We are a toy brand that has its products made under contract. We want a double-sided radio-controlled stunt car with its handset, for children from four years up, at the low end of our radio range.

1. Volume: 200,000 sets a year. This is a cheap product, and unit cost comes before refinement.
2. Play: it drives on either face, turns, spins on the spot and throws itself over on a hard reversal.
3. Size: car within 170 × 160 × 80 mm, handset within 140 × 85 × 50 mm. Either way up, at least 5 mm stays free under the body.
4. Mass: car and handset with cells, 450 g at most.
5. Speed: at least 1.3 m/s on a hard floor. Control at 15 m.
6. Supply: the car runs on a rechargeable 3.7 V supply, takes about 4.5 W in steady driving, and runs 0.3 h on a charge. It charges from a 5 V USB-A port. The handset uses cells that any shop sells.
7. Loads: 50 N fore-and-aft on a front wheel in a crash; 50 N of thumb on any handset control; 0.45 N m when a child twists two wheels against each other; a fall of 0.85 m.
8. The car stops when the controls are released or the signal is lost.
9. Safety: EN 71, ASTM F963 and EN 62115. Battery compartments open only with a tool, and no small part comes away when they do.
10. Use: dry floors, carpet and paving, with hair and dust.
11. The maker is a general toy contractor with its own toolroom, plastics shop, decorating and assembly lines. It buys from the usual trade suppliers of electronics, motors, springs, metal parts, castings, fasteners, textiles and packaging.

**Design reasoning**

## What the stunts ask of the drive

I take 0.3 kg for the car, so 2.94 N of weight, and a tyre grip of 1. Three cases size the drive, each given for one side:

- **Straight running:** I allow 0.02 N m.
- **Spin on the spot:** all tyres scrub sideways, 40 mm from the centre. 2.94 × 40 / 109 = 1.08 N, times a 35 mm radius: about 0.04 N m.
- **Flip:** lifting one end takes 2.94 × 0.040 = 0.118 N m, or 0.059 for each side.

## Layout: the same car on both faces

The tyres must stand above both faces, so they set the height. I choose 70 mm tyres on an 80 mm wheelbase and a 109 mm track. At the size limit, 80 mm tyres need a 90 mm wheelbase. Lifting an end then takes 2.94 × 0.045 = 0.132 N m, more than both motors give at stall.

The motors lie just above the axle plane and the battery below it, which keeps the balance alike on both faces.

| Choice | Option | Result |
|---|---|---|
| Steering | Steered front wheels | Cannot spin on the spot, and adds pivots, links and an actuator |
| | **Two sides at different speeds** | Spins, with no steering parts |
| Drive | Rear wheels only | Rear tyres give 2 × 0.74 × 54.5 = 80 N mm; dragging the front pair sideways takes 118 |
| | Four motors | 68 g of motors instead of 34 g, and twice the bridges |
| | **One motor for each side, geared to both wheels** | Chosen |
| Gearbox | Closed walls, shafts pushed in | A collar on the axle cannot pass its own bearing |
| | **Two trays split at the axles** | Everything is laid in from one side |
| Handset | Proportional controls | Dearer sensing, little use at four years |
| | **Levers on switches** | Chosen |

## Gearing: 20:1 in the height of a tyre

Two 130-size motors lie crosswise, side by side. Each 9-tooth pinion drives the 44-tooth wheel of a central compound gear. The compound's 10-tooth gear drives two 41-tooth idlers, and these drive 41-tooth wheel gears. The ratio is 44/9 × 41/10 = 20.0, and both wheels of a side turn the same way. Without idlers, spanning 40 mm from a gear of 3 mm pitch radius would take one of 37 mm radius, larger than the tyre.

The motor stands 27° off the axle plane. In that plane its pinion would run into the idler's hub.

At 2.6 mN m per ampere, 0.15 A to run free and 85% efficiency, a side gives:

| Case | Needed | Given |
|---|---|---|
| Running | 0.02 N m | at 0.60 A |
| Spin | 0.04 N m | at about 1.05 A |
| Flip | 0.059 N m | 0.062 at the 1.55 A stall; 0.082 in a reversal at the 2 A limit |

Each mesh pairs nylon with acetal. Twisting two wheels of a side by 0.45 N m puts 0.45 / 0.0123 = 37 N on a tooth. On the nylon idler that is 37 / (4 × 0.6 × 0.38), about 40 MPa, against 50 for moist nylon. The compound's 10-tooth gear carries the same force on weaker teeth: as drawn, 37 / (4 × 0.6 × 0.22), about 70 MPa with the load at the tip, against some 65 for acetal. I left out a slip clutch to save cost, but the wheel gears need one, or the train wider or coarser teeth.

## Axles in a split frame

Frame and gear cover meet on the axle plane and form half-round seats. The outer bearing is an 8 mm collar reaching toward the wheel, with a screw beside it. In a crash, 50 N acts 19.5 mm beyond its end: 975 N mm on a 4 mm axle (6.28 mm³) is 155 MPa, low for hardened boron steel. A 6.4 mm collar headed on the axle lies behind this bearing and takes any pull on the wheel.

Gears turn in hoods of 13.5 mm radius, 0.5 mm outside the largest tips. The hoods also keep most hair out.

## Hollow tyres are the car's only springs

The tyre is soft TPE, 1.5 mm thick at the crown and not pressurised. Its inner opening is the wider one, so that it strips off the mould's core. The inner bead lies in a groove of the bead ring. One screw draws outer rim, ring and inner rim together and squeezes the 1.9 mm outer bead to 1.6 mm, so no glue is needed. The chevrons all point one way, which costs a left and a right tyre mould.

## Two levers for small thumbs

The levers stand 57 mm apart and swing 26° each way. A toe 6 mm from the pivot drops 2.6 mm, crosses a 1.7 mm gap and presses a rubber-plunger switch by 0.9 mm. The switch makes at 0.5 and allows 1.0. The stem then stops on the face, but only 0.07 mm before the switch bottoms, and the lever can sink 0.1 mm in its seats. The gap must grow by about 0.2 mm for the thumb's force to bypass the switch. A torsion spring centres each lever. Two shoulder buttons drive both sides together.

## Pieces, materials and processes

At this volume every plastic piece earns a mould.

| Pieces | Material | Process | What it asks of the shape |
|---|---|---|---|
| Frame, gear cover | ABS | Injection moulding | Parted at the axles; seats open to the core |
| Shells, battery door, handset housings, face, door, levers, buttons | ABS | Injection moulding | Mostly 1.3 to 1.5 mm walls, draft |
| Glazing | Smoked PC | Injection moulding | Panes along the pull |
| Tyres | TPE | Injection moulding | Wide inner opening |
| Rims, bead ring | ABS | Injection moulding | Slides only for the ring's groove |
| Wheel and compound gears | Acetal | Injection moulding | Large gears cored to a 1.4 mm web |
| Idler, pinion | PA6 | Injection moulding | The same for the idler |
| Stub axle | 23MnB4, nickel plated | Cold heading, knurling, hardening | Upset collar |
| Springs | Spring steel | Coiling | – |
| Contact and bridge plates | DC01, nickel plated | Stamping | Tags folded at assembly |
| Boards | FR4 | Etching, reflow | – |

Bought: motors, gear pins, battery, charging lead, switches, plugs and sockets, indicator, screws, retaining washers, brass inserts, foam pad, wire, board components and AAA cells.

## Power, radio and wiring

A 500 mAh lithium pack feeds the slide switch, then the receiver board with one H-bridge for each motor. The controller chops at 2 A and cuts back a motor that has stalled or spun the car for too long. If its program hangs, a stalled motor heats on at 1.55 A, so each motor has a built-in thermal cut-out that opens at 90 °C without it. The cut-out's resistance costs stall torque: past a loss of 5%, 0.062 N m would drop below the flip's 0.059 and only a reversal would still lift the car. The motor is therefore bought to its 2 A and 5 mN m at stall with the cut-out in circuit. The controller's 2.8 V rail is taken ahead of the motor fuse. The aerial is a quarter-wave wire, about 30 mm at 2.4 GHz. Each motor's wire pair ends in a keyed plug, and the power plug passes a straight chute through both trays. No wire crosses a moving joint.

## Assembly and service

1. With the frame on its back, lay in motors, compound gears, axles and idlers; grease; screw on the gear cover.
2. Press on the inner rims, backing each axle through a window in the cover.
3. Fit the receiver and plugs, then both shells with four screws from below.
4. Fit the battery and door, then ring, tyre and outer rim at each wheel.
5. In the handset, screw in the board, drop in the levers, then add face, buttons and back.

Each door hooks in by two tabs and closes with an M2.5 screw that a washer keeps on the door. The pack is unplugged and charged outside the car. That saves a charging socket, but a parent opens the door for every charge. The soft pouch is then handled bare and can be pierced, so it must get a hard case; the bay's size and the pack's capacity have to be worked out for it.

## Check against the brief

The model that follows does not yet have the cased pack, the grippier tyre, the clutch or stronger teeth, or the wider switch gap. All hold up its release, though the TPE can change in the same mould.

- **Volume:** moulds, heading and stamping suit it. **Cost:** not costed; pieces, moulds and assembly must be priced before tooling. **Maker:** suited; it moulds and assembles, and its suppliers provide axles, springs, contacts and boards.
- **Both faces, turn, spin:** met by calculation. **Flip:** missed at a grip of 1. The motors give 0.164 N m in a reversal against 0.118, but the tyres slip at 2.94 × 0.035 = 0.103 N m, so a TPE with a grip above 0.118 / 0.103 = 1.15, and somewhat more because battery and receiver sit behind the middle, must be found by test; it will raise the current in a spin.
- **Size:** met. Car 150 × 145 × 70 mm, handset 122 × 72 × 41 mm over levers, buttons and switch knob.
- **Free height:** about 9 mm upright, met. Inverted it is just under 6 mm before the hollow tyres sag, so it is to be tested under the car's weight. Deep carpet will touch the roof, so the buyer must say how deep a pile counts.
- **Mass:** to be weighed; 375 g is planned.
- **Speed:** to be tested. At 0.60 A the motor turns at about 13,000 × 0.95 / 1.40 = 8,800 rpm, which gives 1.6 m/s.
- **Control at 15 m:** to be tested.
- **Power:** (1.20 + 0.025) A × 3.7 V = 4.5 W, with no margin; to be measured.
- **Run time:** met in steady driving with the present pack, 0.5 / 1.23 = 0.4 h; the cased one must hold at least 0.3 × 1.23 = 0.37 Ah. Missed in constant spinning: it draws about 2.1 A, and the controller cuts the hot motors back after an estimated three minutes. Question to the buyer: must the 0.3 h hold for spinning too? That takes 0.3 × 2.1 = 0.63 Ah, more with the grippier tyre, and motors that bear the heat.
- **USB charging, shop cells:** met; a USB-A lead gives 4.2 V at 0.3 A, and the handset takes two AAA cells.
- **Crash, 50 N:** the axle holds; ABS rim and bearings to be tested.
- **Thumb, 50 N:** to be tested once the levers' switch gap is widened. At 3 mm a lever's trunnion would reach about 31 MPa under a straight push, near the limit of ABS, and more under a sideways one. The trunnions are therefore 4 mm, which leaves 31 × (3/4)³ = 13 MPa under the straight push, with the sideways one still to be tried; the centring springs are coiled wide enough to pass them. A shoulder button's push goes into its switch.
- **Twist, 0.45 N m:** missed by calculation at the 10-tooth gear; with a clutch or stronger teeth, to be tested, knurled seats included.
- **Fall of 0.85 m:** to be tested.
- **Stop on release or lost signal:** to be tested; it rests on the controller's program. There is no brake, so the car coasts against gear drag.
- **Doors:** met; each needs a screwdriver, and its screw stays on the door. **Safe handling of the pack:** missed, as a bare pouch can be pierced. **Standards:** to be tested.
- **Hair and dust:** to be tested; the bearings have no seals.
- **Carpet and paving:** not shown; the 0.02 N m for running is an allowance, so drag on carpet and tyre wear on paving have to be measured.

design.py (build123d, millimetres) builds the pieces and their assembly, and ends with product, the parts list, where each made piece names the folder of its shop programs. Its other words: bodies: what moves as one, the first standing still; joins: how the copies of a body hold; joints: a tree, each at 0 in the pose drawn; flexible: thin and springy; stops: copies that meet at the end of a range; couples: gears, screws, belts and cables; followers: pushed along until they touch; rolls: how it runs on the floor; springs: their two ends; cables: drawn only; order: each copy with the way it comes from, and how far; show: about six seconds of the product at work; along: threaded on before the wire is fixed; beside: lies by the product; window: a spring in windows of both bodies; yearly: how many are made in a year; spec: the ratings, loads, sizes and flows of such a product; drives: what moves each axis. Part 1 of 3:

FILE: design.py
"""Double-sided radio-controlled stunt car with four driven wheels, and its two-lever handset."""

import functools
import math

from build123d import *


# ---------------------------------------------------------------- mouldings and screws
WALL = 1.5
RIB = 1.3
DRAFT = 1.0
RIB_DRAFT = 0.6
PLAY, LEAD_IN = 0.2, 0.3
SCREW_D, SCREW_LONG, SCREW_SHORT = 2.3, 10, 8  # thread-forming pan-head screws, each with 2 d of full thread in its boss
BOSS_D, PILOT_D, CLEAR_D, HEAD_ROOM_D = 5.0, 1.8, 2.6, 5.0
TUBE_D = 7.4  # round a sunk screw head

# ---------------------------------------------------------------- stance
TYRE_R = 35
WHEELBASE = 80
TRACK = 109
AXLE_Y = WHEELBASE / 2

# ---------------------------------------------------------------- tyre: (radius, half width)
TREAD_PITCHES, TREAD_STAGGER = 10, 9  # a pitch has a long and a short bar on each half
SEAT_R = 18.5
BEAD_R, BEAD_IN, BEAD_OUT = 18.2, 11.2, 13.1  # 2% under its seat
BEAD_SQUEEZE = 0.3  # of the outer bead, between the bead ring's end and the outer rim's flange
RING_SEAT_R, RING_LIP_R = 21.2, 22.6  # the groove of the inner bead
INNER_BEAD = [(20.8, 15.9), (20.8, 13.7), (23.4, 13.7)]
FLANGE_R = 20.2
CARCASS = [(32.9, 0), (31.2, 10.4), (29.0, 14.0), (25.2, 15.9), (22.6, 15.6), (FLANGE_R + PLAY, 14.4)]
LINING = [(31.4, 0), (29.8, 9.9), (27.9, 12.9), (25.0, 14.4), (23.2, 14.0), (21.7, 12.8)]
LUG_ROOT = [(24.1, 15.1), (25.1, 15.2), (28.5, 13.5), (30.5, 10.2), (31.7, 5)]
RIDGE_W = 1.4
CROWN = [(TYRE_R, 3.4), (34.6, 7.5)]
LONG_CREST = [*CROWN, (33.7, 12.2), (31.2, 13.6), (31.2, 15.2), (29.8, 16.9), (27.0, 17.8), (24.3, 17.4)]
SHORT_CREST = [*CROWN, (33.5, 14.2), (32.2, 14.8), (31.8, 15.9), (30.4, 16.2), (29.8, 17.0), (27.0, 17.1), (24.1, 16.2)]
LEDGE_CREST = [(32.6, 12.6), (31.4, 14.9), (29.2, 16.1), (25.0, 15.5)]
# the bars from above: (along the tread, across it)
LONG_BAR = [(-8.6, 0), (-5.5, 4), (-2.9, 8), (-1.8, 10.5), (-1.8, 19), (2.0, 19), (2.2, 12.5), (3.2, 10), (0.5, 6.8),
            (-1.6, 6.8), (-3.1, 5), (-0.9, 5), (-2.3, 3.4), (-4.4, 3.4), (-5.9, 1.7), (-3.6, 1.7), (-4.8, 0)]
SHORT_BAR = [(-9.4, 0), (-5.5, 5.1), (-1.1, 5.1), (-2.2, 3.4), (-4.9, 3.4), (-6.3, 1.7), (-3.3, 1.7), (-4.4, 0)]
SHORT_TIP = [(-5.0, 7), (-1.8, 10.5), (-1.7, 19), (1.1, 19), (2.1, 14.5), (2.1, 11), (0.3, 7)]
LEDGE = [(1.0, 12.6), (1.0, 17), (3.0, 17), (3.0, 12.6)]
LONG_POCKETS = [[(-1.6, 8.6), (-0.8, 11), (0.7, 11), (-0.1, 8.6)]]
SHORT_POCKETS = [[(-2.9, 8), (-1.7, 9.4), (0.1, 9.4), (-0.6, 8)], [(-2.4, 10.8), (-2.4, 13.8), (0.3, 13.4), (-0.3, 10.8)]]
POCKET_R = 32.4
SLOT_R, SLOT_W, SLOT_Z = (25.8, 29.6), 1.4, 16.2

# ---------------------------------------------------------------- rims: z from the tyre's middle, outward
RIM_FACE, HUB_FACE, DISH_Z = 14.5, 15.1, 12.8
RIM_STEP_R, DISH_R, HUB_FLAT_R = 17.9, 16.2, 6.5
RECESS_R, RECESS_FLOOR = 3.9, 8.5
RIM_HOLES = 5
RIM_HOLE = [(6.9, 0), (8.1, 3.0), (11.3, 4.5), (14.1, 4.5), (15.2, 2.4), (15.5, 0)]
DIMPLE_AT, DIMPLE_D = 6.6, 2.0
RING_R, RING_FACE = 23.8, -17.0
DISC_R, DISC_T = 19.5, 1.4
DISC_SLOTS, DISC_SLOT_ANGLE = [(9.0, 11.3), (14.0, 16.4)], 54
HUB_D, HUB_END, HUB_TOP, HUB_SEAT = 7.4, -18.6, RECESS_FLOOR - WALL, 5.5
GUSSET_T, GUSSET_Z = 1.1, (-8.4, -14.2)  # a rib on each spoke of the disc: its top at the hub and at the barrel
SLEEVE_R, SPIGOT_END, BARREL_END = SEAT_R + 0.1, -10.6, 6  # the bead ring's bore, and how far the inner and the outer rim reach into it
RIM_KEY, RIM_KEY_Z = 1.6, (-13.4, 9)  # ribs in that bore, which key both rims

# ---------------------------------------------------------------- drive, left side; x from the middle, z from the axles
PRESSURE_ANGLE, BACKLASH = 20, 0.1
MOTOR_MODULE, PINION_TEETH, SPUR_TEETH = 0.5, 9, 44
TRAIN_MODULE, SMALL_TEETH, IDLER_TEETH, WHEEL_TEETH = 0.6, 10, 41, 41
PINION_SHIFT, SMALL_SHIFT, WHEEL_SHIFT = 0.2, 0.3, 0.13  # the spur gives up what the pinion gains, and the idler what the wheel gear gains
RATIO = SPUR_TEETH / PINION_TEETH * WHEEL_TEETH / SMALL_TEETH
IDLER_Y = AXLE_Y - TRAIN_MODULE * (IDLER_TEETH + WHEEL_TEETH) / 2
MOTOR_REACH, MOTOR_Z = MOTOR_MODULE * (PINION_TEETH + SPUR_TEETH) / 2, 6
MOTOR_ANGLE = math.degrees(math.asin(MOTOR_Z / MOTOR_REACH))
MOTOR_Y = MOTOR_REACH * math.cos(math.radians(MOTOR_ANGLE))
CAN_D, CAN_FLATS, CAN_L = 20, 15, 25  # size 130
MOTOR_X, MOTOR_RIB_X, WELL_X = CAN_L / 2, CAN_L / 2 + 0.3, 15.55  # its front face, the ribs that this faces, and the wall of the well
NOSE_D, NOSE_L, CAP_D, CAP_L, SHAFT_D, SHAFT_L = 6, 1.6, 10, 2, 2, 9.5
TAG_AT, TAG_BACK, TAG_H = 3, 22.5, 3.5
PIN_D, PIN_L, PIN_X = 2, 12, 16.5  # stock gear shafts, held close in length for their blind seats
AXLE_D, AXLE_L, AXLE_X, AXLE_EDGE = 4, 36, 18, 0.4
PIN_RUN, AXLE_RUN, SEAT_PLAY = 0.15, 0.2, 0.04  # play on diameter
PRESS = 0.99  # a pressed bore's share of the plain diameter; the knurls of shafts, axles and inserts stand 0.2 over that and are drawn plain
PARTITION_X, TUNNEL_X, OUTER_X = 17.9, 22, 27.3  # inner faces of a gearbox
END_FLOAT = 0.2
AXLE_HEAD_D, AXLE_HEAD_X = 6.4, (26, OUTER_X - END_FLOAT)  # a collar behind the outer bearing takes any pull on the wheel
SPUR_X, PINION_X, TRAIN_X = (18.5, 21.7), (18.7, 22), (22.7, 26.7)  # faces of the teeth
GEAR_WEB, GEAR_HUB_D, GEAR_RIM = 1.4, 4.6, 1.4
COLLAR_D, COLLAR_X, INNER_BEARING_X = 8, 35, 19.3
COLLAR_RIB_AT, LUG_H, EAR_H = 2, 6.8, 3.3  # two ribs brace each half collar, and a screw beside it joins the cover's ear to the frame's lug
BEARING_SCREWS = [(sx * 33.6, sy * (AXLE_Y - 6.2)) for sx in (1, -1) for sy in (1, -1)]

# ---------------------------------------------------------------- frame and gear cover
BAND = [(14.6, -62.2), (31, -54.4), (31, 54), (22, 60)]
BAND_H, BAND_EDGE = 7.3, 0.4
BAND_STEP, BAND_STEP_Z = 0.25, 3.1  # the gear cover's band steps back below its seam
DECK_Z = BAND_H - WALL
HOOD_R, HOOD_WALL = MOTOR_Z + CAN_FLATS / 2, 1.2
WELL_Y = 22.5  # half length of the motor well
PAD_W, AXLE_PAD_W = 4.6, 6.8
ANVIL_HOLE = (5.4, 4)  # behind each axle, to back it while its rim is pressed on
COVER_SCREWS = [(sx * 15.8, sy * 29) for sx in (1, -1) for sy in (1, -1)]
SHELL_SCREWS = [(sx * x, y) for x, y in ((14.5, -44.5), (13, 52)) for sx in (1, -1)]
SPIGOT = 1.0
RX_SIZE, RX_Y, RX_Z, BOARD_T = (39, 23), 36, BAND_H + 1.0, 1.2  # receiver board
RX_SCREWS = [(14.5, 43.5), (-14.5, 43.5)]
SOCKET_X, SOCKET_Y = {"right": 8.5, "power": 0, "left": -8.5}, 28
AERIAL_AT = (-13.6, 39)  # the root of a quarter wave of wire
AERIAL_WINDOW = 3  # in the deck, under its solder joint
CHUTE, CHUTE_Y, CHUTE_Z = (8.4, 7.2), 52.2, -1.5  # leads the power plug straight through gear cover and frame

# ---------------------------------------------------------------- shells: z from the axles, outward
SHELL_STEP = 0.7  # the band stands proud by this
SIDE_X, BLEND = 31, 2.5
# y, height in the middle, valley (x, z), wing crest (x, z), height at the side
UPPER_BODY = [(-64, 12.0, (12, 11.7), (26, 10.8), 10.0), (-56, 15.8, (14, 14.7), (27, 13.3), 12.3), (-48, 19.4, (17, 16.2), (27.5, 16.0), 14.5),
              (-39, 21.3, (17, 18.0), (27.5, 17.7), 15.9), (-28, 21.5, (17, 18.9), (27.3, 18.9), 16.6), (-14, 21.5, (18, 19.4), (27, 19.7), 16.8),
              (0, 22.0, (18, 20.7), (26, 20.6), 16.8), (15, 23.0, (17, 22.5), (25.5, 22.0), 16.4), (31, 22.6, (17, 22.2), (26, 21.3), 16.0),
              (47, 21.8, (17, 21.5), (26, 20.8), 15.8), (62, 20.6, (17, 20.3), (26, 19.6), 15.4)]
# y, sill (x, z), roof edge (x, z), height in the middle
UPPER_CABIN = [(-50, (4.6, 22.0), (2.4, 22.3), 22.4), (-40, (6.8, 24.5), (4.6, 25.3), 25.6), (-30, (10.2, 23.9), (6.2, 27.1), 27.5),
               (-20, (13.4, 23.2), (7.6, 28.3), 28.8), (-10, (15.9, 22.6), (8.8, 28.6), 29.3), (0, (17.4, 22.1), (9.4, 27.7), 28.5),
               (10, (17.0, 21.0), (9.4, 25.5), 26.1), (21, (15.0, 19.0), (9.0, 21.6), 22.0)]
UPPER_DECK = [(15, (11.0, 20.6), (7.0, 21.4), 21.6), (24, (14.0, 21.4), (8.6, 24.3), 24.6), (33, (19.5, 21.0), (11.0, 24.9), 25.3),
              (43, (23.5, 20.2), (14.0, 23.7), 24.1), (53, (24.5, 19.4), (16.0, 21.9), 22.3), (62, (24.5, 18.6), (16.0, 20.9), 21.2)]
FENDER, FENDER_H = [(9.2, -41.6), (19.6, -48), (34, -54.8), (34, 24), (28, 19), (24, 8), (15, -6)], 0.8  # the front wings stand proud of the bonnet
CABIN_LEAN, CABIN_FOOT = 33, 12
CABIN_FRONT = ((-43.8, 20.7), (-41.4, 25.0))  # (y, z)
COWL_DIMPLE = (-42.4, 23.2, 2.4)  # y, z, diameter
UPPER_TAIL = ((50, 22.6), (59, 15.5))
NOSE_PLAN = [(14.6, -61.8), (14.6, -58.8), (10.5, -54.4), (0, -51.4)]
NOSE_ROOM = [(12.4, -59.4), (9.4, -55.4), (0, -53.2)]
NOSE_SIDE = [(-61.8, BAND_H), (-60.8, 13.2), (-57.8, 16.0), (-54.6, 18.0), (-50, 20.2), (-50, BAND_H)]
NOSE_GROOVES, GROOVE_W, GROOVE_DEPTH = (-9.2, -2.5, 2.5, 9.2), 0.8, 0.4
ROOF_CHEVRONS, ROOF_CHEVRON = (-14.0, -9.5), [(0, 0), (2.8, 0), (4.2, 1.1), (6.5, 1.1)]
ROOF_SCOOP = [(9.8, -0.4), (13.4, -2.6), (15.4, 5.6), (11.4, 10.2)]
WINDSCREEN = [(0, -40.6), (5.6, -40.4), (9.4, -30), (12.6, -20), (15.1, -10), (16.5, -1.2), (11.4, -5.6), (9.4, -13.5), (7.8, -19.8), (0, -20.4)]
HEADLAMP = [(15.0, -59.2), (28.4, -52.8), (18.4, -48.5), (13.1, -55.2)]
VENT, VENT_FRAME = [(14.8, 20.4), (19.4, 15.4), (24.8, 24), (24.2, 31.8)], 0.9
UPPER_LINER = [(0, -57), (11, -57), (14, -60.4), (30.4, -52.6), (18, -46.9), (11, -51.5), (4.5, -50.5), (4.5, -44.5), (7.6, -42), (15, -21),
               (19.5, -2), (23, 12), (26.4, 23.6), (26, 33.6), (23.4, 33.6), (12.6, 20.8), (15, 12), (10, -3.5), (5, -12.5), (0, -12.5)]
UPPER_STAKES = [(0, -47.5, 15.7), (0, -16.4, 25.4), (19.4, 10.5, 18.4), (-19.4, 10.5, 18.4)]
GLASS_SUNK, GLASS_GAP, GLASS_T = 0.5, 0.1, 1.1
PEG_D, STAKE_D, STAKE_H = 2.0, 3.4, 0.7
LOWER_BODY = [(-64, 15.2, (13, 15.0), (26, 14.0), 11.4), (-55, 17.6, (14, 17.2), (26.5, 16.6), 13.6), (-45, 19.3, (16, 18.3), (27, 18.2), 15.4),
              (-32, 20.3, (17, 19.0), (27, 19.6), 16.7), (-17, 20.6, (18, 19.6), (27, 20.4), 17.2), (-2, 20.8, (18, 20.2), (26.5, 20.8), 17.0),
              (14, 21.0, (18, 20.6), (26, 20.8), 16.6), (30, 21.0, (18, 20.6), (26, 20.6), 16.4), (46, 20.6, (18, 20.2), (26, 20.0), 16.0),
              (62, 19.6, (18, 19.2), (26, 18.8), 15.4)]
LOWER_CABIN = [(-54, (6.0, 16.0), (3.6, 16.4), 16.5), (-44, (8.0, 20.8), (5.0, 21.9), 22.2), (-34, (11.0, 21.5), (6.5, 24.5), 25.0),
               (-24, (13.6, 21.7), (7.6, 25.5), 26.1), (-14, (15.4, 21.4), (8.6, 24.8), 25.2), (-4, (15.6, 20.0), (9.0, 22.0), 22.2)]
LOWER_DECK, LOWER_DECK_Z = [(12, -11), (17.5, -6.5), (17.5, 46), (15, 53)], 23.5
LOWER_NOSE = ((-61.5, BAND_H), (-59.4, 16))
LOWER_TAIL = ((52.5, 23.5), (59, 16))
LOWER_SCREEN = [(0, -43), (6.8, -42.6), (11.6, -28), (14.2, -15), (9.6, -18.5), (7.4, -25), (0, -25.5)]
LOWER_LAMP_X, LOWER_LAMP_Z = 12.3, 14.6
LAMP_FRAME_X, LAMP_FRAME_Y, LAMP_FRAME_H = 19, -55.6, 0.5  # raised cheeks and a chin round the lamp
LOWER_LINER = [(0, -63), (14, -63), (14, -55), (4.5, -52), (4.5, -45.5), (8.4, -44), (13.4, -28.4), (16.2, -12), (8.4, -16.6), (4, -18), (0, -18)]
LOWER_STAKES = [(0, -53.5, 14.0), (0, -21.5, 22.4)]

# ---------------------------------------------------------------- battery bays, switches and plugs
DOOR_T, DOOR_LAP, DOOR_NECK, TAB_W, TAB_REACH, CUP_DEPTH, CUP_AT = 1.4, 1.2, 2.4, 5, 2.6, 2.0, 4.8
NAIL_NOTCH, NAIL_NOTCH_X = (8, 1.5, 2.2), 4.6  # beside the screw's cup: wide, past the door's edge, deep
DOOR_SCREW_D, DOOR_SCREW_PITCH, DOOR_SCREW_L, DOOR_SCREW_THREAD = 2.5, 0.45, 8, 3.5  # M2.5, threaded at its tip only
DOOR_SCREW_NECK, DOOR_HOLE_D = 1.8, 2.7
RETAINER = (1.9, 4.5, 0.5)  # bore, outside, thickness: the thread is wound through it once, and it then keeps the screw on the door by its neck
INSERT_D, INSERT_L, INSERT_BOSS_D = 3.5, 4, 7  # brass, set from inside against a shoulder
INSERT_Z = CUP_DEPTH + HOOD_WALL + RETAINER[2] + DOOR_SCREW_THREAD  # the undone thread has room between the retainer and the insert
PACK, PACK_PAD = (25, 32, 8), (20, 20, 1.5)  # lithium pouch 802530 with its protection; foam, squeezed by a third, that leaves it room to swell
CAR_BAY, CAR_BAY_Y, PACK_ROOM = (26.4, 44, 10.4), 16, 34  # the room is longer than the pack's diagonal, so it tilts out
CAR_BAY_AT, PLUG_ROOM_Y = Pos(0, CAR_BAY_Y, -LOWER_DECK_Z), CAR_BAY_Y - CAR_BAY[1] / 2 + PACK_ROOM
SWITCH, KNOB, KNOB_L, SWITCH_TRAVEL, SWITCH_PINS = (12.7, 6.6, 6.4), 3.9, 10, 2.2, 4.7
SWITCH_TAG, SWITCH_HOLE_D = (0.76, 1.27, 3.2), 1.8  # flat terminals, as on a C&K 1101
SWITCH_Y, SWITCH_Z = 50.4, -8.5
SOCKET, PLUG, PLUG_SEAT, PLUG_PITCH, PLUG_GRIP = (5.9, 4.5, 6), (4.8, 3.4, 6.5), 1.5, 2.0, 0.04
PACK_PLUG_GRIP = 3  # the pack's plug is longer, for finger and thumb
POLES, POLE_D, POLE_TAIL, POLE_REACH = [(-PLUG_PITCH / 2, 0), (PLUG_PITCH / 2, 0)], 0.8, 3, 3.5
WIRE_D, THIN_WIRE_D, LEAD_HOLE_D, BOARD_CORNER = 1.1, 0.9, 1.0, 1.0
LEAD_GRIP_Y, LEAD_GRIP_X, LEAD_GRIP_SLOT = 37, (-1, -3.8), (1.0, 2.2)  # two slots in a rib pinch the battery lead before the shell goes on
USB_PLUG, CHARGER = (12, 4.5, 12), (16, 8, 24)  # USB type A

# ---------------------------------------------------------------- handset: x across, y up, z from its back
CASE = [(33.3, 7.8), (48.8, 2.1), (58.6, 20.2), (54, 54.4), (42.2, 68.3)]
CASE_BEVELS = [2.5, 2.5, 3.5, 4.0, 0.8]  # of each edge in turn
SEAM_Z, CASE_Z, CASE_TOP, BEVEL_H = 11, 27, CASE[-1][1], 3.5
TOP_RECESS = (11.5, 0.5)  # across the top edge, between the buttons: half width, depth
GRIP_RIBS, GRIP_PITCH, GRIP_FROM, GRIP_D = 9, 2.9, 6, 2.4
CHEVRON_STEP = [(0, 63), (15.5, 68.8)]
FACE = [(0, 21.6, 2), (49.4, -0.6, 3), (57, 8.2, 45), (61.3, 20.1, 1.5), (43.3, 39, 2.5), (56.3, 55.2, 1.2), (50, 64.5, 50), (41.7, 72, 1.8), (35.5, 68.4, 10), (0, 56.3, 1.5)]  # x, y, corner radius
FACE_ROOM = [(0, -9), (39.4, -9), (55.3, 9, 43.5), (62.5, 29), (62.7, 42.7), (48.4, 63.1, 48.5), (32.7, 77.3), (0, 77.3)]
FACE_T, SKIRT_Z, FACE_EDGE = 1.6, 7, 0.5
BROW = (1.5, 0.9)  # the bevel along the face's upper V: wide, deep
WING_CENTRE, WING_R, WING_SLOPE, WING_SPAN = (-3.7, 22.2), 60, 22, (15, 54)  # an upper wing falls away outside this arc, between these angles
FACE_GROOVES = [[(28.1, 66.5), (28.1, 58)], [(28.1, 29.2), (28.1, 15.1), (43.6, 8.2), (43.6, 1.8)]]
LEVER_X, LEVER_Y, LEVER_Z, LEVER_SWING = 28.4, 43.6, 24, 26
COLLAR_R, COLLAR_TOP_R, COLLAR_IN_R, COLLAR_H, COLLAR_SUNK = 13.8, 9.4, 8.4, 2.6, 1.1
LEVERS, GATE_Z = [(LEVER_X, LEVER_Y), (-LEVER_X, LEVER_Y)], CASE_Z + FACE_T + COLLAR_H - COLLAR_SUNK
DRUM_R, DRUM_W, TRUNNION_D = 7.7, 11.2, 4
STEM_D, TIP_D, TIP_Z, TIP_HOLE_D = 6, 10.8, (12.6, 15.5), 2.5
LEVER_GATE = (DRUM_W + 0.6, STEM_D / math.cos(math.radians(LEVER_SWING)) + 2 * (GATE_Z - LEVER_Z) * math.tan(math.radians(LEVER_SWING)))  # its ends stop the stem
GATE_LEDGE = (6.7, 4.6, 0.3)  # a step on each side of the gate: half width, half length, depth
TOE_AT, TOE_R = (6, 0), 1.0
SPRING_D, SPRING_R, SPRING_TURNS, SPRING_PITCH, SPRING_LEG = 0.5, 2.5, 2.5, 0.55, 7.1
COIL_X = (DRUM_W / 2, DRUM_W / 2 + 2.7)  # the spring's coil lies between the drum and a tongue of the face
CRADLE_X = (-DRUM_W / 2 - 0.3, COIL_X[1] + RIB)  # inner faces of a lever's two cheeks
POST_X = COIL_X[0] - 1.8  # post and tab reach past both legs wherever coil and lever float
TAB_Z, POST_Z, SPRING_TAB = (-4.2, -3.1), (-6.8, -5.6), SPRING_R - SPRING_D / 2  # what the spring's legs straddle; the tab swings clear of the switches
BUTTON_X, BUTTON, BUTTON_PROUD = 24, (11.8, 7.6), 4
BUTTON_FLANGE, BUTTON_STEM, BUTTON_FREE = 1.0, 1.2, 0.3  # the stem rests on its switch, with the flange clear of the wall
LED_Y, LED_D, LED_PITCH, LED_BEZEL = 29, 3, 2.54, 0.7
TX_SIZE, TX_Y, TX_Z = (76, 39), 44.3, 15  # handset board
TX_SCREWS = [(15.5, LEVER_Y), (-15.5, LEVER_Y)]
CASE_SCREWS, CASE_SCREW_Z = [(sx * x, y) for x, y in ((46.5, 17), (43.3, 54.5)) for sx in (1, -1)], 17.5
# Omron B3SL-1022P: its rubber plunger makes at 0.5 and yields beyond; a lever presses it by 0.9 and then stops on the face
TACT, TACT_H, TACT_TRAVEL, TACT_AT, TACT_PLUNGER_D = (6.2, 6.5, 3.4), 5.1, 1.0, 5.6, 2.5
# C&K PTS645VL39-2, right-angled, measured from its tip: it is its button's stop, and stands on two pins and the two legs of a steel bracket
SHOULDER, SHOULDER_PROUD, SHOULDER_TRAVEL, SHOULDER_PLUNGER_D = (7.4, 7.1, 3.45), 1.26, 0.25, 3.5
SHOULDER_PINS, SHOULDER_LEGS, SHOULDER_LEG_HOLE_D = [(2.25, -3.85), (-2.25, -3.85)], [(3.5, -6.34), (-3.5, -6.34)], 1.3
SHOULDER_Y, PLUNGER_FOOT = CASE_TOP - WALL - BUTTON_FREE - BUTTON_STEM, 0.8
TX_SWITCH_Y, TX_SUPPLY = 56, [(32.8, 28), (29.6, 28)]
CELL_D, CELL_L, CELL_PITCH = 10.3, 44.3, 12  # AAA, IEC 60086 R03
TX_BAY, TX_BAY_Y = (52.2, 23.2, 12.1), 27
TX_BAY_AT = Pos(0, TX_BAY_Y, 0)
CONTACT_T, CONTACT_H, CONTACT_CORNER, CONTACT_X = 0.3, 10.3, 0.3, TX_BAY[0] / 2 - 0.9  # x: the back of a plate
CONTACT_TAG, BRIDGE_FOLD, EYE_FOLD = 2.4, 1.8, 5.2  # width of a tag that passes the bay's floor, and what is folded over behind it
BRIDGE_KNEE, EYE_KNEE = CONTACT_H + RIB - 0.15, CONTACT_H + RIB - 0.25  # where the folds begin
EYE_D, EYE_END = 1.0, 1.2  # a solder eye, and how far from its tag's end; it stands clear of the bay's wall
CONTACT_PIP = (3.4, 0.7)  # an emboss: it reaches a cell's plus of 0.8 between the lips, and not the flat end of a reversed cell
CELL_Z, CONTACT_FACE = TX_BAY[2] - CELL_D / 2, CONTACT_X - CONTACT_T
CELL_SPRING = (6, 0.5, 2 * CONTACT_FACE - CONTACT_PIP[1] - CELL_L)  # outer diameter, wire, fitted length

TURN_OVER = Rot(0, 180, 0)
UP, DOWN = (Align.CENTER, Align.CENTER, Align.MIN), (Align.CENTER, Align.CENTER, Align.MAX)


# ================================================================ features
def both_sides(half):
    """A closed outline from its half at x >= 0."""
    return [*half, *((-x, *rest) for x, *rest in reversed(half) if x)]


def flipped(points):
    return [(-x, y) for x, y in reversed(points)]


def rectangle(x0, x1, y0, y1):
    (x0, x1), (y0, y1) = sorted((x0, x1)), sorted((y0, y1))
    return [(x0, y0), (x1, y0), (x1, y1), (x0, y1)]


def inset(points, by):
    """An anticlockwise outline with its edges moved inward: by one distance, or by one for each edge."""
    count, moved = len(points), []
    by = by if isinstance(by, list) else [by] * count
    for k, corner in enumerate(points):
        here = Vector(corner)
        a, b = (Vector(0, 0, 1).cross(edge).normalized() for edge in (here - Vector(points[k - 1]), Vector(points[(k + 1) % count]) - here))
        turn = a.cross(b).Z
        step = a * by[k] if abs(turn) < 1e-6 else Vector(by[k - 1] * b.Y - by[k] * a.Y, by[k] * a.X - by[k - 1] * b.X) / turn
        moved.append((here.X + step.X, here.Y + step.Y))
    return moved


def face(points, plane=Plane.XY):
    """A third number of a point is its corner's radius."""
    outline = Face(Wire.make_polygon([plane.from_local_coords(p[:2]) for p in points]))
    for x, y, radius in (p for p in points if len(p) == 3):
        outline = outline.fillet_2d(radius, [outline.vertices().sort_by_distance(plane.from_local_coords((x, y)))[0]])
    return outline


def lean(height, draft=DRAFT):
    return abs(height) * math.tan(math.radians(draft))


def prism(points, z0, z1, mode=Mode.ADD, draft=DRAFT):
    """An outline at z0, drawn to z1 and narrowing on the way."""
    solid = Solid.extrude(face(points, Plane.XY.offset(z0)), (0, 0, z1 - z0))
    if draft:
        sides = solid.faces().filter_by(Plane.XY, reverse=True)
        solid = solid.draft(sides, Plane((0, 0, z0), z_dir=(0, 0, z1 - z0)), draft)
    return merge([solid], mode)


def block(x0, x1, y0, y1, z0, z1, mode=Mode.ADD, draft=RIB_DRAFT):
    return prism(rectangle(x0, x1, y0, y1), z0, z1, mode, draft)


def posts(places, d, z0, z1, mode=Mode.ADD, draft=RIB_DRAFT):
    """Round bosses or holes, d across at z1 and wider toward z0."""
    with BuildPart(mode=Mode.PRIVATE) as pins:
        with BuildSketch(Plane.XZ):
            Polygon(*sorted_round([(0, z0), (d / 2 + lean(z1 - z0, draft), z0), (d / 2, z1), (0, z1)]), align=None)
        revolve(axis=Axis.Z)
    return merge([Pos(x, y) * pins.part for x, y, *_ in places], mode)


def pilots(places, mouth, end, mode=Mode.SUBTRACT):
    """Holes for thread-forming screws, PILOT_D across at half their depth."""
    return posts(places, PILOT_D - lean(end - mouth, RIB_DRAFT), mouth, end, mode)


def sorted_round(points):
    """The same outline, anticlockwise."""
    area = sum(a[0] * b[1] - a[1] * b[0] for a, b in zip(points, [*points[1:], points[0]]))
    return points if area > 0 else points[::-1]


def merge(shapes, mode):
    solids = [solid for shape in shapes for solid in shape.solids()]
    return Part(solids) if mode == Mode.PRIVATE else add(solids, mode=mode)


def across(points, x0, x1, mode=Mode.ADD):
    """An outline in (y, z), drawn from x0 to x1."""
    return extrude(face(points, Plane.YZ.offset(x0)), abs(x1 - x0), dir=(x1 - x0, 0, 0), mode=mode)


def rods(d, x0, x1, places, mode=Mode.ADD):
    """Cylinders along x, at (y, z)."""
    return merge([Solid.make_cylinder(d / 2, abs(x1 - x0), Plane((min(x0, x1), y, z), z_dir=(1, 0, 0))) for y, z in places], mode)


def turned(points, mode=Mode.ADD):
    """An outline in (radius, z), revolved."""
    return revolve(face(points, Plane.XZ), Axis.Z, mode=mode)


def stroke(path, width):
    """The outline of a groove along a path."""
    sides = []
    for way in (path, path[::-1]):
        tail = Vector(way[0]) + Vector(0, 0, 1).cross(Vector(way[1]) - Vector(way[0]))
        head = Vector(way[-1]) + Vector(0, 0, 1).cross(Vector(way[-1]) - Vector(way[-2]))
        sides += inset([(tail.X, tail.Y), *way, (head.X, head.Y)], [0] + [-width / 2] * (len(way) - 1) + [0, 0])[1:-1]
    return sorted_round(sides)


def slope(line, depth=0):
    """The plane through two points (y, z), its normal to the left of the way from the first to the second, moved back by depth."""
    (y0, z0), (y1, z1) = line
    return Plane((0, y0, z0), x_dir=(1, 0, 0), z_dir=(0, z0 - z1, y1 - y0)).offset(-depth)


# ================================================================ wheels
def whole(half):
    """A closed outline from its half on one side of the first axis."""
    return [*half, *((a, -z) for a, z in reversed(half) if z)]


def tyre_wall(points, bead):
    """A ball-shaped crown, a round shoulder on each side, the outer sidewall, and the inner one as far as its bead."""
    (radius, _), (_, width), corner, side, flank, foot = points
    shoulder, low = (math.sqrt(radius ** 2 - width ** 2), width), lambda p: (p[0], -p[1])
    RadiusArc(shoulder, low(shoulder), radius)
    ThreePointArc(shoulder, corner, side)
    ThreePointArc(side, flank, foot)
    ThreePointArc(low(shoulder), low(corner), low(side))
    Polyline(low(side), *map(low, bead))


def tread_bar(crest, outlines, pockets=(), slotted=False):
    """One bar from the ridge outward, with its lug down the sidewall."""
    above = Plane.YZ.offset(TYRE_R + 1)
    with BuildPart(mode=Mode.PRIVATE) as bar:
        turned([(crest[0][0], 0), *crest, *LUG_ROOT, (LUG_ROOT[-1][0], 0)])
        extrude([face(outline, above) for outline in outlines], TYRE_R / 2, dir=(-1, 0, 0), mode=Mode.INTERSECT)
        for pocket in pockets:
            extrude(face(pocket, above), TYRE_R + 1 - POCKET_R, dir=(-1, 0, 0), mode=Mode.SUBTRACT)
        if slotted:
            block(*SLOT_R, -SLOT_W / 2, SLOT_W / 2, SLOT_Z + 3, SLOT_Z, Mode.SUBTRACT, 0)
    return bar.part


@functools.cache
def make_right_tyre():
    """Hollow. The inner bead is the wider one, so that the tyre strips off its core; the two halves of the tread are staggered."""
    with BuildPart(mode=Mode.PRIVATE) as pitch:
        add([tread_bar(SHORT_CREST, [SHORT_BAR, SHORT_TIP], SHORT_POCKETS), tread_bar(LEDGE_CREST, [LEDGE])], rotation=(0, 0, 180 / TREAD_PITCHES))
        add(tread_bar(LONG_CREST, [LONG_BAR], LONG_POCKETS, slotted=True))
        add(mirror(pitch.part, Plane.XY, mode=Mode.PRIVATE), rotation=(0, 0, -TREAD_STAGGER))
    with BuildPart() as tyre:
        with BuildSketch(Plane.XZ):
            with BuildLine():
                tyre_wall(CARCASS, INNER_BEAD[:2])
                tyre_wall(LINING, INNER_BEAD[:0:-1])
                Polyline(CARCASS[-1], (CARCASS[-1][0], BEAD_OUT), (BEAD_R, BEAD_OUT), (BEAD_R, BEAD_IN), (FLANGE_R, BEAD_IN), LINING[-1])
            make_face()
            with Locations((TYRE_R, 0)):
                Rectangle(TYRE_R - LUG_ROOT[-1][0], RIDGE_W, align=(Align.MAX, Align.CENTER))
        revolve(axis=Axis.Z)
        with PolarLocations(0, TREAD_PITCHES):
            add(pitch.part)
    return tyre.part


def make_left_tyre():
    right = make_right_tyre()
    with BuildPart() as tyre:
        mirror(right, Plane.XZ)
    return tyre.part


def rim_keys(width, radii, z0, z1, mode, draft):
    """Ribs or notches, one on each spoke."""
    key = block(*radii, -width / 2, width / 2, z0, z1, Mode.PRIVATE, draft)
    return merge([Rot(0, 0, (k + 0.5) * 360 / RIM_HOLES) * key for k in range(RIM_HOLES)], mode)


def make_outer_rim():
    """Its barrel passes the outer bead into the bead ring, and its flange clamps that bead."""
    tube, socket, mouth = RECESS_R + RIB, BOSS_D / 2 + 0.1, HUB_TOP - 2
    with BuildPart() as rim:
        turned([(CLEAR_D / 2, RECESS_FLOOR), (RECESS_R - lean(HUB_FACE - RECESS_FLOOR), RECESS_FLOOR), (RECESS_R, HUB_FACE - 0.3), (RECESS_R + 0.3, HUB_FACE), (HUB_FLAT_R, HUB_FACE - 0.1),
                (DISH_R - 0.6, DISH_Z), (DISH_R + 0.6, DISH_Z), (RIM_STEP_R - 0.4, DISH_Z + 0.5), (RIM_STEP_R, RIM_FACE), (FLANGE_R - 0.4, RIM_FACE), (FLANGE_R, RIM_FACE - 0.4),
                (FLANGE_R, BEAD_OUT), (SEAT_R, BEAD_OUT), (SEAT_R - lean(BEAD_OUT - BARREL_END), BARREL_END + 1.2), (SEAT_R - 0.7, BARREL_END), (SEAT_R - WALL, BARREL_END),
                (SEAT_R - WALL - lean(DISH_Z - BARREL_END), DISH_Z - WALL), (DISH_R - 0.8, DISH_Z - WALL), (tube + 1, HUB_FACE - WALL - 0.1), (tube, HUB_FACE - WALL - 0.1),
                (tube - lean(HUB_FACE - RECESS_FLOOR), HUB_TOP), (socket + RIB, HUB_TOP), (socket + RIB - 0.05, mouth), (socket + 0.4, mouth), (socket + 0.05, mouth + 0.4),
                (socket, HUB_TOP), (CLEAR_D / 2, HUB_TOP)])
        with BuildSketch(Plane.XY.offset(HUB_FACE)):
            with BuildLine():
                Spline(*whole(RIM_HOLE), periodic=True)
            make_face()
        hole = extrude(amount=-5, mode=Mode.PRIVATE)
        with PolarLocations(0, RIM_HOLES):
            add(hole, mode=Mode.SUBTRACT)
        with Locations((0, 0, HUB_FACE)), PolarLocations(DIMPLE_AT, RIM_HOLES, 180 / RIM_HOLES):
            Cylinder(DIMPLE_D / 2, 0.9, mode=Mode.SUBTRACT)
        rim_keys(RIM_KEY + PLAY, (SEAT_R - 3, SEAT_R + 1), RIM_KEY_Z[1] + PLAY, BARREL_END, Mode.SUBTRACT, -8)
    return rim.part


def sleeve_r(z):
    """The bead ring's bore, which widens toward the inner rim."""
    return SLEEVE_R + lean(RIM_KEY_Z[1] - z, RIB_DRAFT)


def make_inner_rim():
    """The axle reaches to the tyre's middle, and its knurl fills the drafted bore as far as the mouth; the screw's boss stands beyond."""
    back, bore, bore_end = RING_FACE + DISC_T, AXLE_D * PRESS / 2, AXLE_X + AXLE_L - TRACK / 2
    outside, shoulder, mouth = sleeve_r(back) - 0.1, bore_end + DISC_T, bore + lean(bore_end - HUB_SEAT - HUB_END, 0.5)
    inside = outside - DISC_T
    with BuildPart() as rim:
        turned([(mouth + LEAD_IN, HUB_END), (HUB_D / 2, HUB_END), (HUB_D / 2 + 0.3, RING_FACE), (DISC_R - 0.2, RING_FACE), (DISC_R, RING_FACE + 0.2), (DISC_R, back), (outside, back),
                (outside - lean(SPIGOT_END - back), SPIGOT_END - 0.5), (outside - 0.5, SPIGOT_END), (inside, SPIGOT_END), (inside - lean(SPIGOT_END - back), back), (HUB_D / 2, back),
                (HUB_D / 2 - lean(shoulder - back), shoulder - 0.6), (BOSS_D / 2 + lean(HUB_TOP - shoulder), shoulder), (BOSS_D / 2, HUB_TOP), (PILOT_D / 2 + LEAD_IN, HUB_TOP),
                (PILOT_D / 2 + lean(HUB_TOP / 2, RIB_DRAFT), HUB_TOP - 0.4), (PILOT_D / 2 - lean(HUB_TOP / 2, RIB_DRAFT), bore_end), (bore, bore_end),
                (bore, bore_end - HUB_SEAT), (mouth, HUB_END + 2 * LEAD_IN)])
        rim_keys(RIM_KEY - PLAY, (inside - 1, DISC_R), RIM_KEY_Z[0] - PLAY, SPIGOT_END, Mode.SUBTRACT, -8)
        for r0, r1 in DISC_SLOTS:
            slot = revolve(face(rectangle(r0, r1, RING_FACE, back), Plane.XZ), Axis.Z, DISC_SLOT_ANGLE, mode=Mode.PRIVATE)
            with PolarLocations(0, RIM_HOLES, -DISC_SLOT_ANGLE / 2):
                add(slot, mode=Mode.SUBTRACT)
        with BuildPart(mode=Mode.PRIVATE) as gusset:
            root, foot = HUB_D / 2 - 0.8, back - DISC_T / 2
            block(root, inside + 0.5, -GUSSET_T / 2, GUSSET_T / 2, foot, GUSSET_Z[0])
            side = [(root, foot), (SEAT_R, foot), (SEAT_R, GUSSET_Z[1]), (DISC_SLOTS[0][1], GUSSET_Z[1]), (root, GUSSET_Z[0] - 0.2)]
            extrude(face(side, Plane.XZ), GUSSET_T, both=True, mode=Mode.INTERSECT)
        with PolarLocations(0, RIM_HOLES, 180 / RIM_HOLES):
            add(gusset.part)
    return rim.part


def make_bead_ring():
    """A sleeve that the wheel's screw clamps between the two rims: the inner bead lies in its groove, and its end backs the outer bead."""
    back, flange, lip, end = RING_FACE + DISC_T, 0.1 - INNER_BEAD[0][1], -INNER_BEAD[1][1], BEAD_IN + BEAD_SQUEEZE
    outside = SLEEVE_R + DISC_T
    with BuildPart() as ring:
        turned([(DISC_R + PLAY, RING_FACE), (RING_R - 0.4, RING_FACE), (RING_R, RING_FACE + 0.4), (RING_R, flange), (RING_SEAT_R, flange), (RING_SEAT_R, lip), (RING_LIP_R, lip),
                (RING_LIP_R, lip + 0.5), (outside + lean(end - lip, RIB_DRAFT), lip + 2), (outside, end), (SLEEVE_R + LEAD_IN, end), (SLEEVE_R + 0.05, end - 0.5),
                (SLEEVE_R, RIM_KEY_Z[1]), (sleeve_r(back), back), (DISC_R + PLAY, back)])
        rim_keys(RIM_KEY, (SEAT_R - WALL, SLEEVE_R + 1), *RIM_KEY_Z[::-1], Mode.ADD, RIB_DRAFT)
    return ring.part


# ================================================================ drive; each piece's z is the car's x
def teeth(module, count, shift):
    """The outline of an involute spur gear, with a tooth on +x."""
    alpha, pitch = math.radians(PRESSURE_ANGLE), module * count / 2
    base, root, tip = pitch * math.cos(alpha), pitch - module * (1.25 - shift), pitch + module * (1 + shift)
    involute = lambda a: math.tan(a) - a
    half = lambda r: (math.pi / 2 + 2 * shift * math.tan(alpha) - BACKLASH / 2 / module) / count + involute(alpha) - involute(math.acos(min(base / r, 1)))
    start = max(base, root)
    radii = (start, (start * 3 + tip * 2) / 5, tip)
    at = lambda r, side, k=0: Vector(r, 0).rotate(Axis.Z, math.degrees(2 * math.pi * k / count + side * half(r)))
    with BuildLine(mode=Mode.PRIVATE) as tooth:
        for side in (-1, 1):
            ThreePointArc(*(at(r, side) for r in radii))
            if root < base:
                Line(at(root, side), at(base, side))
        Line(at(tip, -1), at(tip, 1))
        Line(at(root, 1), at(root, -1, 1))
    return Face(Wire([edge.rotate(Axis.Z, 360 * k / count) for k in range(count) for edge in tooth.edges()]))


def toothed(module, count, shift, z0, z1, webbed=True):
    """A ring of teeth; a large one is cored on both faces down to its web."""
    extrude(teeth(module, count, shift).moved(Pos(0, 0, z0)), z1 - z0, dir=(0, 0, 1))
    if webbed:
        rim, middle = module * (count / 2 - 1.25 + shift) - GEAR_RIM, (z0 + z1) / 2
        for z, web in ((z0, middle - GEAR_WEB / 2), (z1, middle + GEAR_WEB / 2)):
            turned([(0, z), (rim, z), (rim - 0.2, web), (0, web)], Mode.SUBTRACT)


def bore(d, z0, z1):
    turned([(0, z0), (d / 2 + 0.2, z0), (d / 2, z0 + 0.3), (d / 2, z1 - 0.3), (d / 2 + 0.2, z1), (0, z1)], Mode.SUBTRACT)


def hub(d, z0, z1, widest):
    turned([(0, z0), (d / 2 - lean(widest - z0), z0), (d / 2, widest), (d / 2 - lean(z1 - widest), z1), (0, z1)])


def make_pinion():
    with BuildPart() as gear:
        toothed(MOTOR_MODULE, PINION_TEETH, PINION_SHIFT, *PINION_X, webbed=False)
        with Locations((0, 0, sum(PINION_X) / 2)):
            Cylinder(SHAFT_D * PRESS / 2, PINION_X[1] - PINION_X[0], mode=Mode.SUBTRACT)
    return gear.part


def make_compound_gear():
    ends, middle = (PARTITION_X + END_FLOAT + 0.1, OUTER_X - END_FLOAT), sum(SPUR_X) / 2
    with BuildPart() as gear:
        toothed(MOTOR_MODULE, SPUR_TEETH, -PINION_SHIFT, *SPUR_X)
        hub(GEAR_HUB_D, *ends, middle)
        toothed(TRAIN_MODULE, SMALL_TEETH, SMALL_SHIFT, middle, TRAIN_X[1] + 0.1, webbed=False)
        bore(PIN_D + PIN_RUN, *ends)
    return gear.part


def make_idler():
    ends = (PARTITION_X + END_FLOAT + 0.1, OUTER_X - END_FLOAT)
    with BuildPart() as gear:
        toothed(TRAIN_MODULE, IDLER_TEETH, -WHEEL_SHIFT, *TRAIN_X)
        hub(GEAR_HUB_D, *ends, sum(TRAIN_X) / 2)
        bore(PIN_D + PIN_RUN, *ends)
    return gear.part


def make_wheel_gear():
    """Pressed on from the axle's inner end, up to the collar."""
    ends = (TUNNEL_X + END_FLOAT, AXLE_HEAD_X[0])
    with BuildPart() as gear:
        toothed(TRAIN_MODULE, WHEEL_TEETH, WHEEL_SHIFT, *TRAIN_X)
        hub(HUB_D, *ends, sum(TRAIN_X) / 2)
        bore(AXLE_D * PRESS, *ends)
    return gear.part


def pin(d, z0, z1, edge):
    turned([(0, z0), (d / 2 - edge, z0), (d / 2, z0 + edge), (d / 2, z1 - edge), (d / 2 - edge, z1), (0, z1)])


def axle_outline():
    r, head, (near, far), tip = AXLE_D / 2, AXLE_HEAD_D / 2, AXLE_HEAD_X, AXLE_X + AXLE_L
    return [(0, AXLE_X), (r - AXLE_EDGE, AXLE_X), (r, AXLE_X + AXLE_EDGE), (r, near), (head, near), (head, far), (r, far), (r, tip - AXLE_EDGE), (r - AXLE_EDGE, tip), (0, tip)]


def make_stub_axle():
    """Knurled under the wheel gear and under the inner rim, and hardened against the knocks of a crash."""
    with BuildPart() as axle:
        turned(axle_outline())
    return axle.part


def make_gear_pin():
    with BuildPart() as dowel:
        pin(PIN_D, 0, PIN_L, 0.2)
    return dowel.part


def make_motor():
    """The can, with its two solder tags on the upper flat (+y)."""
    with BuildPart() as can:
        with BuildSketch():
            Circle(CAN_D / 2)
            Rectangle(CAN_D, CAN_FLATS, mode=Mode.INTERSECT)
        extrude(amount=-CAN_L)
        posts([(0, 0)], NOSE_D, 0, NOSE_L, draft=0)
        posts([(0, 0)], CAP_D, -CAN_L, -CAN_L - CAP_L, draft=0)
        with Locations(*((x, CAN_FLATS / 2, -TAG_BACK) for x in (TAG_AT, -TAG_AT))):
            Box(1.6, TAG_H, 0.4, align=(Align.CENTER, Align.MIN, Align.CENTER))
        posts([(0, 0)], SHAFT_D + 0.06, NOSE_L, -CAN_L - 1, Mode.SUBTRACT, 0)
        posts([(0, 0)], CAN_FLATS - 2, -2.5, 5.5 - CAN_L, Mode.SUBTRACT, 0)
    return can.part


def make_motor_rotor():
    with BuildPart() as rotor:
        pin(SHAFT_D, -CAN_L - 0.9, SHAFT_L, 0.2)
        posts([(0, 0)], CAN_FLATS - 2.6, -2.7, 5.7 - CAN_L, draft=0)
    return rotor.part


def cross_recess(top):
    with BuildSketch(Plane.XY.offset(top), mode=Mode.PRIVATE) as cross:
        Rectangle(2.4, 0.6)
        Rectangle(0.6, 2.4)
    extrude(cross.sketch, amount=-1.1, mode=Mode.SUBTRACT)


def tapping_screw(length):
    """Pan head."""
    with BuildPart() as screw:
        turned([(0, -length), (0.25, -length), (SCREW_D / 2, 1.8 - length), (SCREW_D / 2, 0), (2.2, 0), (2.2, 1.1), (1.45, 1.9), (0, 1.9)])
        cross_recess(1.9)
    return screw.part


def make_door_screw():
    r, neck, run_out = DOOR_SCREW_D / 2, DOOR_SCREW_NECK / 2, DOOR_SCREW_THREAD - DOOR_SCREW_L
    with BuildPart() as screw:
        turned([(0, -DOOR_SCREW_L), (neck, -DOOR_SCREW_L), (r, 0.35 - DOOR_SCREW_L), (r, run_out), (neck, run_out), (neck, 0), (2.25, 0), (2.25, 1), (1.5, 1.7), (0, 1.7)])
        cross_recess(1.7)
    return screw.part

def make_retainer():
    inside, outside, thick = RETAINER
    with BuildPart() as washer:
        turned(rectangle(inside / 2, outside / 2, 0, thick))
    return washer.part


def make_insert():
    with BuildPart() as insert:
        turned(rectangle(DOOR_SCREW_D / 2, INSERT_D / 2, -INSERT_L, 0))
    return insert.part


def make_long_screw():
    return tapping_screw(SCREW_LONG)


def make_short_screw():
    return tapping_screw(SCREW_SHORT)


# ================================================================ frame and gear cover: two trays that close on the shafts
def tunnel(x0, x1, z0, radius, mode):
    """The hood over a row of gears, or the room under it."""
    with BuildPart(mode=Mode.PRIVATE) as hood:
        with BuildSketch(Plane.YZ):
            SlotCenterToCenter(WHEELBASE, 2 * radius)
        extrude(amount=SIDE_X, both=True)
        block(x0, x1, -WHEELBASE, WHEELBASE, z0, radius + 1, Mode.INTERSECT, DRAFT)
    return merge([hood.part], mode)


def shaft_seats(d, x0, x1, places, mode):
    """Half-round seats along x, each with a lead-in."""
    mouth = both_sides([(d / 2 + LEAD_IN, 0), (d / 2 - LEAD_IN, 2 * LEAD_IN)])
    merge([across([(y + a, z) for a, z in mouth], x0, x1, Mode.PRIVATE) for y, _ in places], mode)
    rods(d, x0, x1, places, mode)


def outer_bearing():
    """A half collar round the x axis, braced to the band by two ribs."""
    with BuildPart(mode=Mode.PRIVATE) as bearing:
        for y in (COLLAR_RIB_AT, -COLLAR_RIB_AT):
            block(SIDE_X - 1, COLLAR_X - PLAY, y - RIB / 2, y + RIB / 2, 0, LUG_H)
        split(bisect_by=Plane((SIDE_X + 1, 0, LUG_H), z_dir=(1, 0, 1)), keep=Keep.BOTTOM)
        rods(COLLAR_D, SIDE_X - 1, COLLAR_X, [(0, 0)])
        split(bisect_by=Plane.XY)
    return bearing.part


def tray(well, step, lug):
    """The band and its deck, with half of each gearbox and of each bearing; well: it also roofs the motors; step: of its band; lug: the height at the bearings' screws."""
    top, outside, wall_x, end = HOOD_R + HOOD_WALL, OUTER_X + RIB, TUNNEL_X - RIB, WELL_Y + RIB
    axles, pins = [(-AXLE_Y, 0), (AXLE_Y, 0)], [(-IDLER_Y, 0), (0, 0), (IDLER_Y, 0)]
    partition = [(wall_x, -WHEELBASE), (TUNNEL_X, -WHEELBASE), (TUNNEL_X, -WELL_Y), (PARTITION_X, -WELL_Y), (PARTITION_X, WELL_Y), (TUNNEL_X, WELL_Y),
                 (TUNNEL_X, WHEELBASE), (wall_x, WHEELBASE), (wall_x, end), (WELL_X, end), (WELL_X, -end), (wall_x, -end)]
    with BuildPart(mode=Mode.PRIVATE) as half:
        prism(inset(both_sides(BAND), step), 0, BAND_H)
        chamfer(half.edges().group_by(Axis.Z)[-1], BAND_EDGE - step)
        if step:
            prism(both_sides(BAND), 0, BAND_STEP_Z)
        tunnel(wall_x, outside, BAND_H, top, Mode.ADD)
        block(-outside if well else WELL_X, outside, -end, end, BAND_H, top, draft=DRAFT)
        with BuildPart(mode=Mode.SUBTRACT):
            prism(inset(both_sides(BAND), WALL), 0, DECK_Z)
            prism(partition, 0, DECK_Z, Mode.SUBTRACT, -DRAFT)
        tunnel(TUNNEL_X, OUTER_X, 0, HOOD_R, Mode.SUBTRACT)
        block(PARTITION_X, OUTER_X, -WELL_Y, WELL_Y, 0, HOOD_R, Mode.SUBTRACT, DRAFT)
        if well:
            block(-WELL_X, WELL_X, -WELL_Y, WELL_Y, 0, HOOD_R, Mode.SUBTRACT, DRAFT)
        for places, x0, x1, width in ((pins, OUTER_X, SIDE_X - 0.6, PAD_W), (axles, OUTER_X, SIDE_X - 0.6, AXLE_PAD_W), (axles, INNER_BEARING_X, TUNNEL_X, AXLE_PAD_W)):
            merge([block(x0, x1, y - width / 2, y + width / 2, 0, DECK_Z, Mode.PRIVATE, -DRAFT) for y, _ in places], Mode.ADD)
        bearing = outer_bearing()
        merge([Pos(0, y) * bearing for y, _ in axles], Mode.ADD)
        posts(BEARING_SCREWS[:2], BOSS_D, 0, lug)
        for x, y in BEARING_SCREWS[:2]:
            block(SIDE_X - 0.8, x, y - BOSS_D / 2 + 0.4, y + BOSS_D / 2 - 0.4, 0, lug)
            block(SIDE_X - 0.8, COLLAR_X - 2 * PLAY, y, math.copysign(AXLE_Y - COLLAR_RIB_AT, y), 0, EAR_H)
        shaft_seats(AXLE_D + AXLE_RUN, AXLE_X, COLLAR_X, axles, Mode.SUBTRACT)
        shaft_seats(PIN_D + SEAT_PLAY, PIN_X - 0.1, PIN_X + PIN_L + 0.1, pins, Mode.SUBTRACT)
        split(bisect_by=Plane.YZ)
        mirror(about=Plane.YZ)
    return half.part


def u_seat(d, x0, x1, y, z, mouth, mode=Mode.SUBTRACT):
    """A round seat along x at (y, z), open toward the height mouth."""
    flare = d / 2 + lean(mouth - z)
    with BuildSketch(Plane.YZ.offset(min(x0, x1)), mode=Mode.PRIVATE) as seat, Locations((y, z)):
        Circle(d / 2)
        Polygon(*sorted_round([(-d / 2, 0), (d / 2, 0), (flare, mouth - z), (-flare, mouth - z)]), align=None)
    extrude(seat.sketch, abs(x1 - x0), dir=(1, 0, 0), mode=mode)


def frame_windows():
    """Openings for the motors' tags and their heat, for the sockets' pins, and for the aerial's solder joint."""
    spans = [(s * (MOTOR_X - x0), s * (MOTOR_X - x1), s * (MOTOR_Y - 5), s * (MOTOR_Y + 5), HOOD_R) for s in (1, -1) for x0, x1 in ((4, 14), (17, CAN_L - 0.5))]
    (x, y), half = AERIAL_AT, AERIAL_WINDOW / 2
    spans += [(-12, 12, SOCKET_Y - 2.5, SOCKET_Y + 2.5, DECK_Z), (x - half, x + half, y - half, y + half, DECK_Z)]
    merge([block(*span, span[-1] + WALL, Mode.PRIVATE, 0) for span in spans], Mode.SUBTRACT)


def motor_ribs(d):
    """Two ribs with lead-ins, between which a motor's nose or cap lies."""
    half = (d + SEAT_PLAY) / 2 + lean(MOTOR_Z, RIB_DRAFT)
    with BuildPart(mode=Mode.PRIVATE) as ribs:
        for way in (1, -1):
            block(MOTOR_RIB_X, WELL_X + 0.5, way * half, way * (half + RIB), 0, HOOD_R, draft=-RIB_DRAFT)
        across(both_sides([(half + 2 * LEAD_IN, 0), (half - LEAD_IN, 6 * LEAD_IN)]), MOTOR_X, PARTITION_X, Mode.SUBTRACT)
    return ribs.part


def make_frame():
    """The upper tray: it carries the motors and the receiver."""
    body = tray(well=True, step=0, lug=LUG_H)
    with BuildPart() as frame:
        add(body)
        for s in (1, -1):
            for end, d in ((s, NOSE_D), (-s, CAP_D)):  # a motor's flat lies on the roof
                merge([Pos(0, s * MOTOR_Y) * Rot(0, 0, 90 - 90 * end) * motor_ribs(d)], Mode.ADD)
            u_seat(SHAFT_D + 2 * LEAD_IN + PLAY, s * MOTOR_X, s * (PARTITION_X + 1), s * MOTOR_Y, MOTOR_Z, 0)
        pilots(BEARING_SCREWS, 0, LUG_H)
        chute = rectangle(-CHUTE[0] / 2, CHUTE[0] / 2, CHUTE_Y - CHUTE[1] / 2, CHUTE_Y + CHUTE[1] / 2)
        prism(inset(chute, -RIB), DECK_Z, CHUTE_Z, draft=RIB_DRAFT)
        prism(chute, BAND_H, CHUTE_Z, Mode.SUBTRACT, -DRAFT)
        posts(COVER_SCREWS, BOSS_D, DECK_Z, -SPIGOT)
        pilots(COVER_SCREWS, -SPIGOT, DECK_Z + 0.4)
        rests = [(sx * (RX_SIZE[0] / 2 - 2.5), RX_Y - RX_SIZE[1] / 2 + 2) for sx in (1, -1)]
        posts(rests, BOSS_D / 2, BAND_H, RX_Z)
        posts(RX_SCREWS, BOSS_D, BAND_H, RX_Z)
        posts(RX_SCREWS, BOSS_D, DECK_Z, RX_Z - SCREW_SHORT + 0.5)
        pilots(RX_SCREWS, RX_Z, RX_Z - SCREW_SHORT + 0.5)
        posts(SHELL_SCREWS, TUBE_D, BAND_H, BAND_H + SPIGOT)  # rings that locate the upper shell
        posts(SHELL_SCREWS, BOSS_D + PLAY, BAND_H + SPIGOT, BAND_H, Mode.SUBTRACT, 10)
        posts(SHELL_SCREWS, CLEAR_D, BAND_H, DECK_Z, Mode.SUBTRACT, 0)
        frame_windows()
    return frame.part
